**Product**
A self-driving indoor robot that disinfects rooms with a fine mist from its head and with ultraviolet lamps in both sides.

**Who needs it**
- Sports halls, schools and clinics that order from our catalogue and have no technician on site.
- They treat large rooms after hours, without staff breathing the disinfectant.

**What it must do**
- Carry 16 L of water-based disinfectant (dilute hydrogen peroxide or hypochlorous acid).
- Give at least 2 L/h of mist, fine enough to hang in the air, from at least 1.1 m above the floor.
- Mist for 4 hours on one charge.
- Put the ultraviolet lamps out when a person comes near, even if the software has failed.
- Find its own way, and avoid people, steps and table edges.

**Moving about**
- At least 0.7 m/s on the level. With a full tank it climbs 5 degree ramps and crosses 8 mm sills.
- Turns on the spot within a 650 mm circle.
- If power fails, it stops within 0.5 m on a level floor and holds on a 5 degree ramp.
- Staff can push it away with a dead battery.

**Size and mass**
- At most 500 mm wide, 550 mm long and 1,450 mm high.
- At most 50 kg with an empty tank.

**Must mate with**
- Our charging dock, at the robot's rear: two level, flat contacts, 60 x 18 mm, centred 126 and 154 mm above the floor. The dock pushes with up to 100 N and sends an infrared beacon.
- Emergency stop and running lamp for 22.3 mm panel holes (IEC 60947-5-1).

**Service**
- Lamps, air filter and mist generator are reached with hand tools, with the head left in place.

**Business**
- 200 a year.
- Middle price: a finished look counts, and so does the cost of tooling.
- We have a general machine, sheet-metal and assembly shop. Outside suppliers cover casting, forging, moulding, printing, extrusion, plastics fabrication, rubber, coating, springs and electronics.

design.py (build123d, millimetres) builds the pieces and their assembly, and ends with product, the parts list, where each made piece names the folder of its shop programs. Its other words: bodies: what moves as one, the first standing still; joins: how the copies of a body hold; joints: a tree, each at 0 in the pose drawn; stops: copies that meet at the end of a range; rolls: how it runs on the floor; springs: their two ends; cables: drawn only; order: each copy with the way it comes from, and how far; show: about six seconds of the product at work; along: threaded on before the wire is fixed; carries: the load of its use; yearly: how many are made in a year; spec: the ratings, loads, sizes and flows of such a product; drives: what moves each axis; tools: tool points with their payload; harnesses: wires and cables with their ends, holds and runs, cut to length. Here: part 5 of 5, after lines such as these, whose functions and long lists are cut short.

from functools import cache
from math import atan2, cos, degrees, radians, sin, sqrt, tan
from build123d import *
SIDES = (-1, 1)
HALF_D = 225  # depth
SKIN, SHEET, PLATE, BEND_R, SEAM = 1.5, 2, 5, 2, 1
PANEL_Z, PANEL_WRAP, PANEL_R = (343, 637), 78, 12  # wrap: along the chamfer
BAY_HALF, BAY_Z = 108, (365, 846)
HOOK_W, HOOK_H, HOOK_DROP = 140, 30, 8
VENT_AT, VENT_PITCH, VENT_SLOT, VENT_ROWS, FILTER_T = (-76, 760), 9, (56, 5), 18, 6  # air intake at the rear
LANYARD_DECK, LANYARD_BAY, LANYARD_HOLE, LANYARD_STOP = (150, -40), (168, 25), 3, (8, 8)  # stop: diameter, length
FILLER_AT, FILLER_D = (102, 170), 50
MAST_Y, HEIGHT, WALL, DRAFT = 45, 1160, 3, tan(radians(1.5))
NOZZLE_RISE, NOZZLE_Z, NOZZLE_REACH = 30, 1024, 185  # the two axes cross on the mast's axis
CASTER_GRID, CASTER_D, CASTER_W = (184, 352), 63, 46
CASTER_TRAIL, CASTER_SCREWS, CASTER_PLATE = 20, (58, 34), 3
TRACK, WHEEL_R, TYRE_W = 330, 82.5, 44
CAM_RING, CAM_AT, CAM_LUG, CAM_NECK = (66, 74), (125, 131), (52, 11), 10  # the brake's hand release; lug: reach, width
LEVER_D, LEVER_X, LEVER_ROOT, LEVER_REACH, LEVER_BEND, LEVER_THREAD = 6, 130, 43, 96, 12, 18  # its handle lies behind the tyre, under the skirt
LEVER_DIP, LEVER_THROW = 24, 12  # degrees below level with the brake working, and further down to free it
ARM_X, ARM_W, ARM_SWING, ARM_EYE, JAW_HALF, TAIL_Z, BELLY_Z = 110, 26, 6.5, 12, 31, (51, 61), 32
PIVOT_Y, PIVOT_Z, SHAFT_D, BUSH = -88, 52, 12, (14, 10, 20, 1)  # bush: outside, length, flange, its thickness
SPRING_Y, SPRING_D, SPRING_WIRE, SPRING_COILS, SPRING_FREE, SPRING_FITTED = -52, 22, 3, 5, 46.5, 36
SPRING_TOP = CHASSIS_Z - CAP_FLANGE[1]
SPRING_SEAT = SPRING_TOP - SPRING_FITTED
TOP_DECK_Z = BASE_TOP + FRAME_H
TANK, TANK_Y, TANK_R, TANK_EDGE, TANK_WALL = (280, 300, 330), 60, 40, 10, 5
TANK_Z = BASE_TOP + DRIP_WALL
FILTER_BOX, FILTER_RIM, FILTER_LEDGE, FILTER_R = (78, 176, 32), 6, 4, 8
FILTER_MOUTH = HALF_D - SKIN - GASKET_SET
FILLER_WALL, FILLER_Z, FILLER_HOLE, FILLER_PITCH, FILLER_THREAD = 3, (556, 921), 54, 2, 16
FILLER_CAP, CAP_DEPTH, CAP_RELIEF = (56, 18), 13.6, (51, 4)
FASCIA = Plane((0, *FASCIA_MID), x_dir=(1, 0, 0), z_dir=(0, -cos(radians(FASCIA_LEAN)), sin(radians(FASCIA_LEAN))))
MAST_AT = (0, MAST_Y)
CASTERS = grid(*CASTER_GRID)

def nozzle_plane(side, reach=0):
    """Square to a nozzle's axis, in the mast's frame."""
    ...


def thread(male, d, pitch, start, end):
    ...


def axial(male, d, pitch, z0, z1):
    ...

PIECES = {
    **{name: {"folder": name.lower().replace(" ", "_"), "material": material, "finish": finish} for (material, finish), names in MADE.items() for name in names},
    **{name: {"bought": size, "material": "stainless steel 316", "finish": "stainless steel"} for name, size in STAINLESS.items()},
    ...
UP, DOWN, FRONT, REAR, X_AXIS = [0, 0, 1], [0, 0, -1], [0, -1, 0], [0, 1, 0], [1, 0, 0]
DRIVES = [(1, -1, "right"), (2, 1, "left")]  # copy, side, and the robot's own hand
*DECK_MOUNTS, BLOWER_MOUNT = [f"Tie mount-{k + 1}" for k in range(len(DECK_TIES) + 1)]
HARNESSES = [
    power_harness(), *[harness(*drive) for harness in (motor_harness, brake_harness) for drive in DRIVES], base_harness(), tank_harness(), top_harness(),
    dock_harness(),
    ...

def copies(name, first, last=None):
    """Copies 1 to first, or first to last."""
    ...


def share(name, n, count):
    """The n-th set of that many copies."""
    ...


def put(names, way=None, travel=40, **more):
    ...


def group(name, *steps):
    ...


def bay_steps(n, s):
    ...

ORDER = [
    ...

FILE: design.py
    *[group(f"contact {k}", put(f"Dock contact-{k}"), put(copies("Contact screw", 4)[k - 1::2], REAR), put(copies("Contact nut", 7, 10)[k - 1::2], FRONT)) for k in (1, 2)],
    group("dock", put("Dock block-1"), put("@contact 1", REAR), put("@contact 2", REAR), put(copies("Contact nut", 4), FRONT),
          put("Dock bracket-1", FRONT), put(copies("Clinch nut", 15, 16), UP), put(copies("Dock screw", 2), FRONT), put(["Main switch-1", "Beacon receiver-1", "Charging socket-1"], REAR),
          put(["Switch nut-1", "Receiver nut-1", "Socket nut-1"], FRONT), put("Charge diodes-1", FRONT), put(copies("Diode screw", 2), REAR), put(copies("Contact nut", 5, 6), FRONT, 15)),
    put("@dock", REAR, 60), put(copies("Chassis screw", 3, 4), DOWN),
    group("top", put("Top deck-1"), put("Riser grommet-1", UP), put(copies("Mast spacer", 4), UP), put(copies("Frame screw", 9, 12), DOWN),
          put(copies("Panel block", 6), DOWN), put(copies("Block screw", 12), UP), put(copies("Shoulder buffer", 6), UP), put("Aerial-1", UP),
          put(copies("Presence sensor", 4) + copies("Bay sensor", 2), UP), put(copies("Small screw", 27, 38), UP)),
    put("@top", UP), put(copies("Frame screw", 5, 8), UP),
    group("filler neck", put("Filler pipe-1"), put("Filler flange-1", UP, 60)), put("@filler neck", UP, 340), put(copies("Lid washer", 9, 10), UP, 60), put(copies("Deck screw", 2), UP, 60),
    group("filter box", put("Filter box-1"), put(copies("Box insert", 2), UP), put("Intake seal-2", FRONT), put("Filter gasket-1", REAR), put("Air filter-1", REAR)),
    put("Intake pipe-1", REAR, 280), put("@filter box", REAR, 60), put(copies("Deck screw", 3, 4), UP),
    group("bumper", put("Front base cover-1"), put("Bumper-1", FRONT, 110)), group("rear bumper", put("Rear base cover-1"), put(["Rear bumper-1", *copies("Sonar", 5, 6)], REAR)),
    put("@bumper", FRONT, 240), put("@rear bumper", REAR, 240),
    *[put([*share("Cover screw", n, 4), f"Sonar-{n}"], [s, 0, 0]) for n, s, _ in DRIVES],
    group("front", put("Front shell-1"), put("Hook strip-1", REAR), *[put(f"Panel ledge-{n}", [-s, 1, 0]) for n, s, _ in DRIVES],
          *[put(f"Clinch nut-{n + 6}", [-s, 1, 0]) for n, s, _ in DRIVES], *[put(f"Sonar-{n + 2}", [s, -1, 0]) for n, s, _ in DRIVES]),
    put("@front", path=[[0, 0, HOOK_DROP + 1], [0, -120, 0]]), put(copies("Panel screw", 3, 4), UP), put("Obstacle radar-1", UP), put(copies("Radar screw", 2), UP),
    *[step for n, s, _ in DRIVES for step in bay_steps(n, s)],

    group("collar", put("Collar-1"), put(copies("Collar insert", 4), DOWN), put("Column trim-1", UP)),
    group("bezel", put("Bezel-1"), put(copies("Bezel insert", 4), -FASCIA.z_dir)),
    group("shoulder", put("Shoulder-1"), put("Shoulder grommet-1", UP), put("@collar", UP), put(copies("Cover screw", 9, 12), DOWN), put("@bezel", FASCIA.z_dir),
          put(["Screen-1", "Display-1"], -FASCIA.z_dir, 20), put(copies("Screen screw", 4), -FASCIA.z_dir, 20),
          put(["Running lamp-1", "Stop button-1"], UP, 50), put(copies("Panel nut", 2), DOWN)),
    put("@shoulder", UP, 200), put("Riser-1", UP, 340),
    group("rear", put("Rear cover-1"), put("Drain grommet-1", REAR)), put("@rear", REAR, 120), put(copies("Panel screw", 9, 10), REAR),
    *[put(f"Panel screw-{n + 10}", [s, 1, 0]) for n, s, _ in DRIVES],
    group("column", put("Column-1"), put("Column foot-1", DOWN), put(copies("Foot screw", 4), DOWN)),
    put("@column", UP, 260), put(copies("Mast screw", 4), UP, 290),
    put("Head bowl-1", UP), put(copies("Washer", 5, 8), UP, 130), put(copies("Mast screw", 5, 8), UP, 130),
    group("manifold", put("Manifold-1"), put("Riser seal-1", DOWN)), put("@manifold", UP, 170),
    *[step for n, s, _ in DRIVES for step in (group(f"nozzle {n}", put(f"Nozzle-{n}"), put(f"Nozzle seal-{n}", -nozzle_plane(s).z_dir)), put(f"@nozzle {n}", nozzle_plane(s).z_dir, 150))],
    put("Head cap-1", UP),
    group("filler cap", put("Filler cap-1"), put("Cap liner-1", DOWN)), put("@filler cap", UP),
    group("panel", put("Access panel-1"), put("Hook strip-2", REAR)),
    put("@panel", turn={"at": [0, -HALF_D, PANEL_Z[0]], "axis": X_AXIS, "angle": 20}, path=[[0, -4, 11], [0, -100, 0]]),
    *[put(f"Panel screw-{n}", [s, -1, 0]) for n, s, _ in DRIVES],
]

JOINS = [
    *[join for n, _, _ in DRIVES for join in (
        *[[f"Buffer-{k}", f"Stop rod-{n}", "press"] for k in (n, n + 2)], *[[f"Cross pin-{n}", part, "press"] for part in (f"Swing arm-{n}", "Cross shaft-1")],
        [f"Stator-{n}", f"Axle-{n}", "press"], [f"Lead seal-{n}", f"Axle-{n}", "press"], [f"Lip seal-{n}", f"Hub cover-{n}", "press"],
        *[[bush, f"Clevis-{n}", "press"] for bush in share("Bush", n, 2)],
        [f"Bearing outer ring-{2 * n - 1}", f"Hub cover-{n}", "press"], [f"Bearing outer ring-{2 * n}", f"Drum-{n}", "press"],  # with retaining compound
        [f"Encoder board-{n}", f"Stator-{n}", "glue"], [f"Encoder ring-{n}", f"Hub cover-{n}", "glue"], [f"Magnet ring-{n}", f"Drum-{n}", "glue"], [f"Tyre-{n}", f"Drum-{n}", "glue"],
        *[[part, f"Reflector-{n}", "weld"] for part in share("Bay end", n, 2) + share("Guard bar", n, 3)],  # TIG
        *[[cover, plate, "weld"] for cover, plate in zip(share("Bay cover", n, 2), share("Bay end", n, 2))],  # TIG
        [f"Panel ledge-{n}", "Front shell-1", "weld"], [f"Hook strip-{n + 2}", f"Side panel-{n}", "weld"],  # spot welds
        [f"Reflector-{n}", f"Side panel-{n}", "glue"],  # structural acrylic, after coating
        *[[socket, f"Bay end-{2 * n - 1}", "press"] for socket in share("Tube socket", n, 3)], *[[keeper, f"Bay end-{2 * n}", "press"] for keeper in share("Tube keeper", n, 3)],
        [f"Clinch nut-{n + 6}", f"Panel ledge-{n}", "press"], [f"Clinch nut-{n + 12}", "Battery strap-1", "press"], [f"Clinch nut-{n + 14}", "Dock bracket-1", "press"],  # self-clinching
        [f"Sonar-{n}", "Front base cover-1", "snap"], [f"Sonar-{n + 2}", "Front shell-1", "snap"], [f"Sonar-{n + 4}", "Rear base cover-1", "snap"],
    )],
    ["Filler pipe-1", "Filler grommet-1", "press"], ["Riser-1", "Riser seal-1", "press"], ["Riser-1", "Riser grommet-1", "press"],
    ["Duckbill-1", "Spill pipe-1", "press"], *[["Intake pipe-1", seal, "press"] for seal in copies("Intake seal", 2)],  # squeezed rubber grips these pipes, and a hand draws them out
    ["Lower hose clip-1", "Riser hose-1", "clamp"], ["Upper hose clip-1", "Riser hose-1", "clamp"], ["Riser hose-1", "Riser socket-1", "press"], ["Riser hose-1", "Riser-1", "press"],
    ["Hook strip-1", "Front shell-1", "weld"], ["Hook strip-2", "Access panel-1", "weld"],  # spot welds
    *[[part, "Electronics tray-1", "press"] for part in copies("Standoff", 12) + copies("Clinch nut", 6) + copies("Clinch nut", 9, 12) + copies("Clinch nut", 17, 18)],  # self-clinching
    *[[part, "Basin floor-1", "weld"] for part in ("Basin wall-1", "Overflow pipe-1", "Feed pipe-1")],  # hot air and filler rod
    ["Basin flange-1", "Basin wall-1", "weld"], ["Riser socket-1", "Lid-1", "weld"], ["Baffle-1", "Lid-1", "weld"], ["Filler flange-1", "Filler pipe-1", "weld"],  # hot air and filler rod
    ["Pump-1", "Feed pipe-1", "press"], ["Spill elbow-1", "Spill pipe-1", "press"],  # the toothed collets of push-in sockets
    *[[insert, f"{host}-1", "press"] for host in ("Bezel", "Collar") for insert in copies(f"{host} insert", 4)],  # knurled and set hot
    *[[insert, "Filter box-1", "press"] for insert in copies("Box insert", 2)],  # knurled and set hot
    ["Drip collar-1", "Drip tray-1", "glue"], ["Drip pipe-1", "Drip collar-1", "glue"],  # solvent cement
    ["Bumper-1", "Front base cover-1", "glue"], ["Rear bumper-1", "Rear base cover-1", "glue"], ["Column trim-1", "Collar-1", "glue"],
    ["Filter gasket-1", "Filter box-1", "glue"], ["Aerial-1", "Top deck-1", "glue"], ["Battery pad-1", "Battery strap-1", "glue"],  # adhesive tape
    *[[mount, "Tank deck-1", "glue"] for mount in DECK_MOUNTS], [BLOWER_MOUNT, "Blower-1", "glue"], ["Leak sensor-1", "Drip tray-1", "glue"], ["Drip tray-1", "Tank deck-1", "glue"],  # adhesive tape
    ["Head cap-1", "Head bowl-1", "snap"],
]

SWINGING = {1: ("Swing arm", "Cross pin", "Stop rod", "Rod washer", "Rod nut", "Axle", "Key", "Lead seal", "Axle clamp", "Stator", "Encoder board", "Brake"),
            2: ("Clamp screw", "Brake screw", "Bearing inner ring")}  # by copies on each arm
BODIES, JOINTS = {"frame": ["Chassis plate-1"], "filler cap": ["Filler cap-1", "Cap liner-1"]}, []
for n, s, hand in DRIVES:
    BODIES[f"{hand} arm"] = [c for count, names in SWINGING.items() for name in names for c in share(name, n, count)] + [f"Buffer-{n}", f"Buffer-{n + 2}"]
    BODIES[f"{hand} lever"] = [f"{name}-{n}" for name in ("Brake cam", "Release lever", "Lever nut")]
    JOINTS += [{"name": f"{hand} suspension", "type": "hinge", "on": "frame", "moves": f"{hand} arm", "at": [s * ARM_X, PIVOT_Y, PIVOT_Z], "axis": [-1, 0, 0], "range": [-ARM_SWING, ARM_SWING],
                "flexes": "Cross shaft-1"},
               {"name": f"{hand} release", "type": "hinge", "on": f"{hand} arm", "moves": f"{hand} lever", "at": [s * sum(CAM_AT) / 2, 0, WHEEL_R], "axis": [-1, 0, 0], "range": [0, LEVER_THROW],
                "holds_by": [f"Brake cam-{n}", f"Brake-{n}"]}]
    BODIES[f"{hand} wheel"] = [f"{name}-{n}" for name in ("Drum", "Hub cover", "Tyre", "Magnet ring", "Encoder ring", "Lip seal", "Brake disc")] + share("Bearing outer ring", n, 2) + share("Hub screw", n, 6)
    JOINTS.append({"name": f"{hand} drive", "type": "hinge", "on": f"{hand} arm", "moves": f"{hand} wheel", "at": [s * TRACK / 2, 0, WHEEL_R], "axis": X_AXIS})
BODIES["right arm"].append("Cross shaft-1")
for k, (x, y) in enumerate(CASTERS, 1):
    BODIES[f"caster fork {k}"], BODIES[f"caster wheel {k}"] = [f"Caster fork-{k}"], [f"Caster wheel-{k}"]
    JOINTS += [{"name": f"swivel {k}", "type": "hinge", "on": "frame", "moves": f"caster fork {k}", "at": [x, y, 72], "axis": UP},
               {"name": f"caster {k}", "type": "hinge", "on": f"caster fork {k}", "moves": f"caster wheel {k}", "at": [x, y + CASTER_TRAIL, CASTER_D / 2], "axis": X_AXIS}]
JOINTS.append({"name": "filler", "type": "screw", "pitch": FILLER_PITCH, "on": "frame", "moves": "filler cap", "at": [*FILLER_AT, FILLER_Z[1]], "axis": UP, "range": [0, 7 * 360],
               "comes_out": True, "holds_by": ["Cap liner-1", "Filler pipe-1"]})
PIECES["Filler pipe"]["threads"] = axial(True, FILLER_D, FILLER_PITCH, FILLER_Z[1] - FILLER_Z[0], FILLER_Z[1] - FILLER_Z[0] - FILLER_THREAD)
PIECES["Filler cap"]["threads"] = axial(False, FILLER_D, FILLER_PITCH, 0, CAP_DEPTH - CAP_RELIEF[1])
PIECES["Release lever"]["threads"] = [thread(True, LEVER_D, 1, (LEVER_ROOT, 0, LEVER_X), (LEVER_ROOT + LEVER_THREAD, 0, LEVER_X))]

LANYARD = [((*LANYARD_DECK, TOP_DECK_Z + PLATE + LANYARD_STOP[1]), DOWN), ((*LANYARD_DECK, TOP_DECK_Z - 5), DOWN), ((140, -15, 822), REAR), ((155, 17, 858), (1, 0.6, 0)),
           ((*LANYARD_BAY, BAY_Z[1] + SKIN), DOWN), ((*LANYARD_BAY, BAY_Z[1] - LANYARD_STOP[1]), DOWN)]

product = {
    "name": "Disinfection spraying mobile robot",
    "yearly": 200,
    "pieces": PIECES,
    "bodies": BODIES,
    "joins": JOINS,
    "joints": JOINTS,
    "stops": [*[{"joint": f"{hand} suspension", "at": way * ARM_SWING, "between": ["Chassis plate-1", f"Buffer-{n + 1 + way}"]} for n, _, hand in DRIVES for way in SIDES],
              *[{"joint": f"{hand} release", "at": at, "between": [f"Brake-{n}", f"Brake cam-{n}"]} for n, _, hand in DRIVES for at in (0, LEVER_THROW)]],
    "springs": [{"copy": f"Spring-{n}", "from": ["frame", [s * ARM_X, SPRING_Y, SPRING_TOP]], "to": [f"{hand} arm", [s * ARM_X, SPRING_Y, SPRING_SEAT]]} for n, s, hand in DRIVES],
    "cables": [{"d": 1.5, "finish": "stainless steel", "through": [["frame", [s * x, s * y, z], [s * way[0], s * way[1], way[2]]] for (x, y, z), way in LANYARD]} for s in SIDES],
    # Direct drive: 121 N at 0.8 m/s, against 100 N to speed up fully loaded on 5 degrees. Without power the brakes give 97 N: they stop it from 0.8 m/s in 0.2 m
    # and hold it on 8 degrees. For pushing, with or without power, the lever behind each tyre is pressed down; the driver then finds the coils open and won't run.
    # Empty, its casters stay down up to 126 N of braking and 1.5 m/s2 of speeding up; the driver ramps at 0.5 m/s2, and backs only to dock, at 0.1 m/s.
    "drives": [{"joint": f"{hand} drive", "by": [f"Stator-{n}", f"Magnet ring-{n}"], "rated": 5, "peak": 12, "speed": 558, "brake": True} for n, _, hand in DRIVES],
    "rolls": {"along": FRONT, "wheels": [[f"{hand} drive", f"Tyre-{n}"] for n, _, hand in DRIVES] + [[f"caster {k}", f"Caster wheel-{k}"] for k in range(1, 5)]},
    "tools": [{"on": "Tank-1", "at": [0, TANK_Y, TANK_Z + 110], "payload_kg": 16}],
    "carries": [{"on": ["Tank-1"], "newtons": 160}],
    "harnesses": HARNESSES,
    "order": ORDER,
    "show": [{"light": True, "seconds": 0.5}, {"move": {"roll": 700}, "seconds": 2.5},
             {"move": {"right suspension": -ARM_SWING, "roll": 800}, "seconds": 0.4},
             {"move": {"right suspension": 0, "left suspension": -ARM_SWING, "roll": 900}, "seconds": 0.4},
             {"move": {"left suspension": 0, "roll": 1000}, "seconds": 0.4},
             {"move": {**{f"swivel {k}": 180 for k in range(1, 5)}, "roll": 920}, "seconds": 0.8}, {"move": {"roll": 770}, "seconds": 1.5}],
    "spec": {"size": [None, None, HEIGHT], "grams": 45000, "volts": 25.2, "watts": 200, "run_hours": 4,
             "flows": [{"of": "air", "bar": 0.003, "in": [VENT_AT[0], FILTER_MOUTH - FILTER_BOX[2] / 2, VENT_AT[1]],
                        "out": list(nozzle_plane(s, NOZZLE_REACH - 5).origin + Vector(*MAST_AT)), "bore": 20} for s in SIDES]},
}
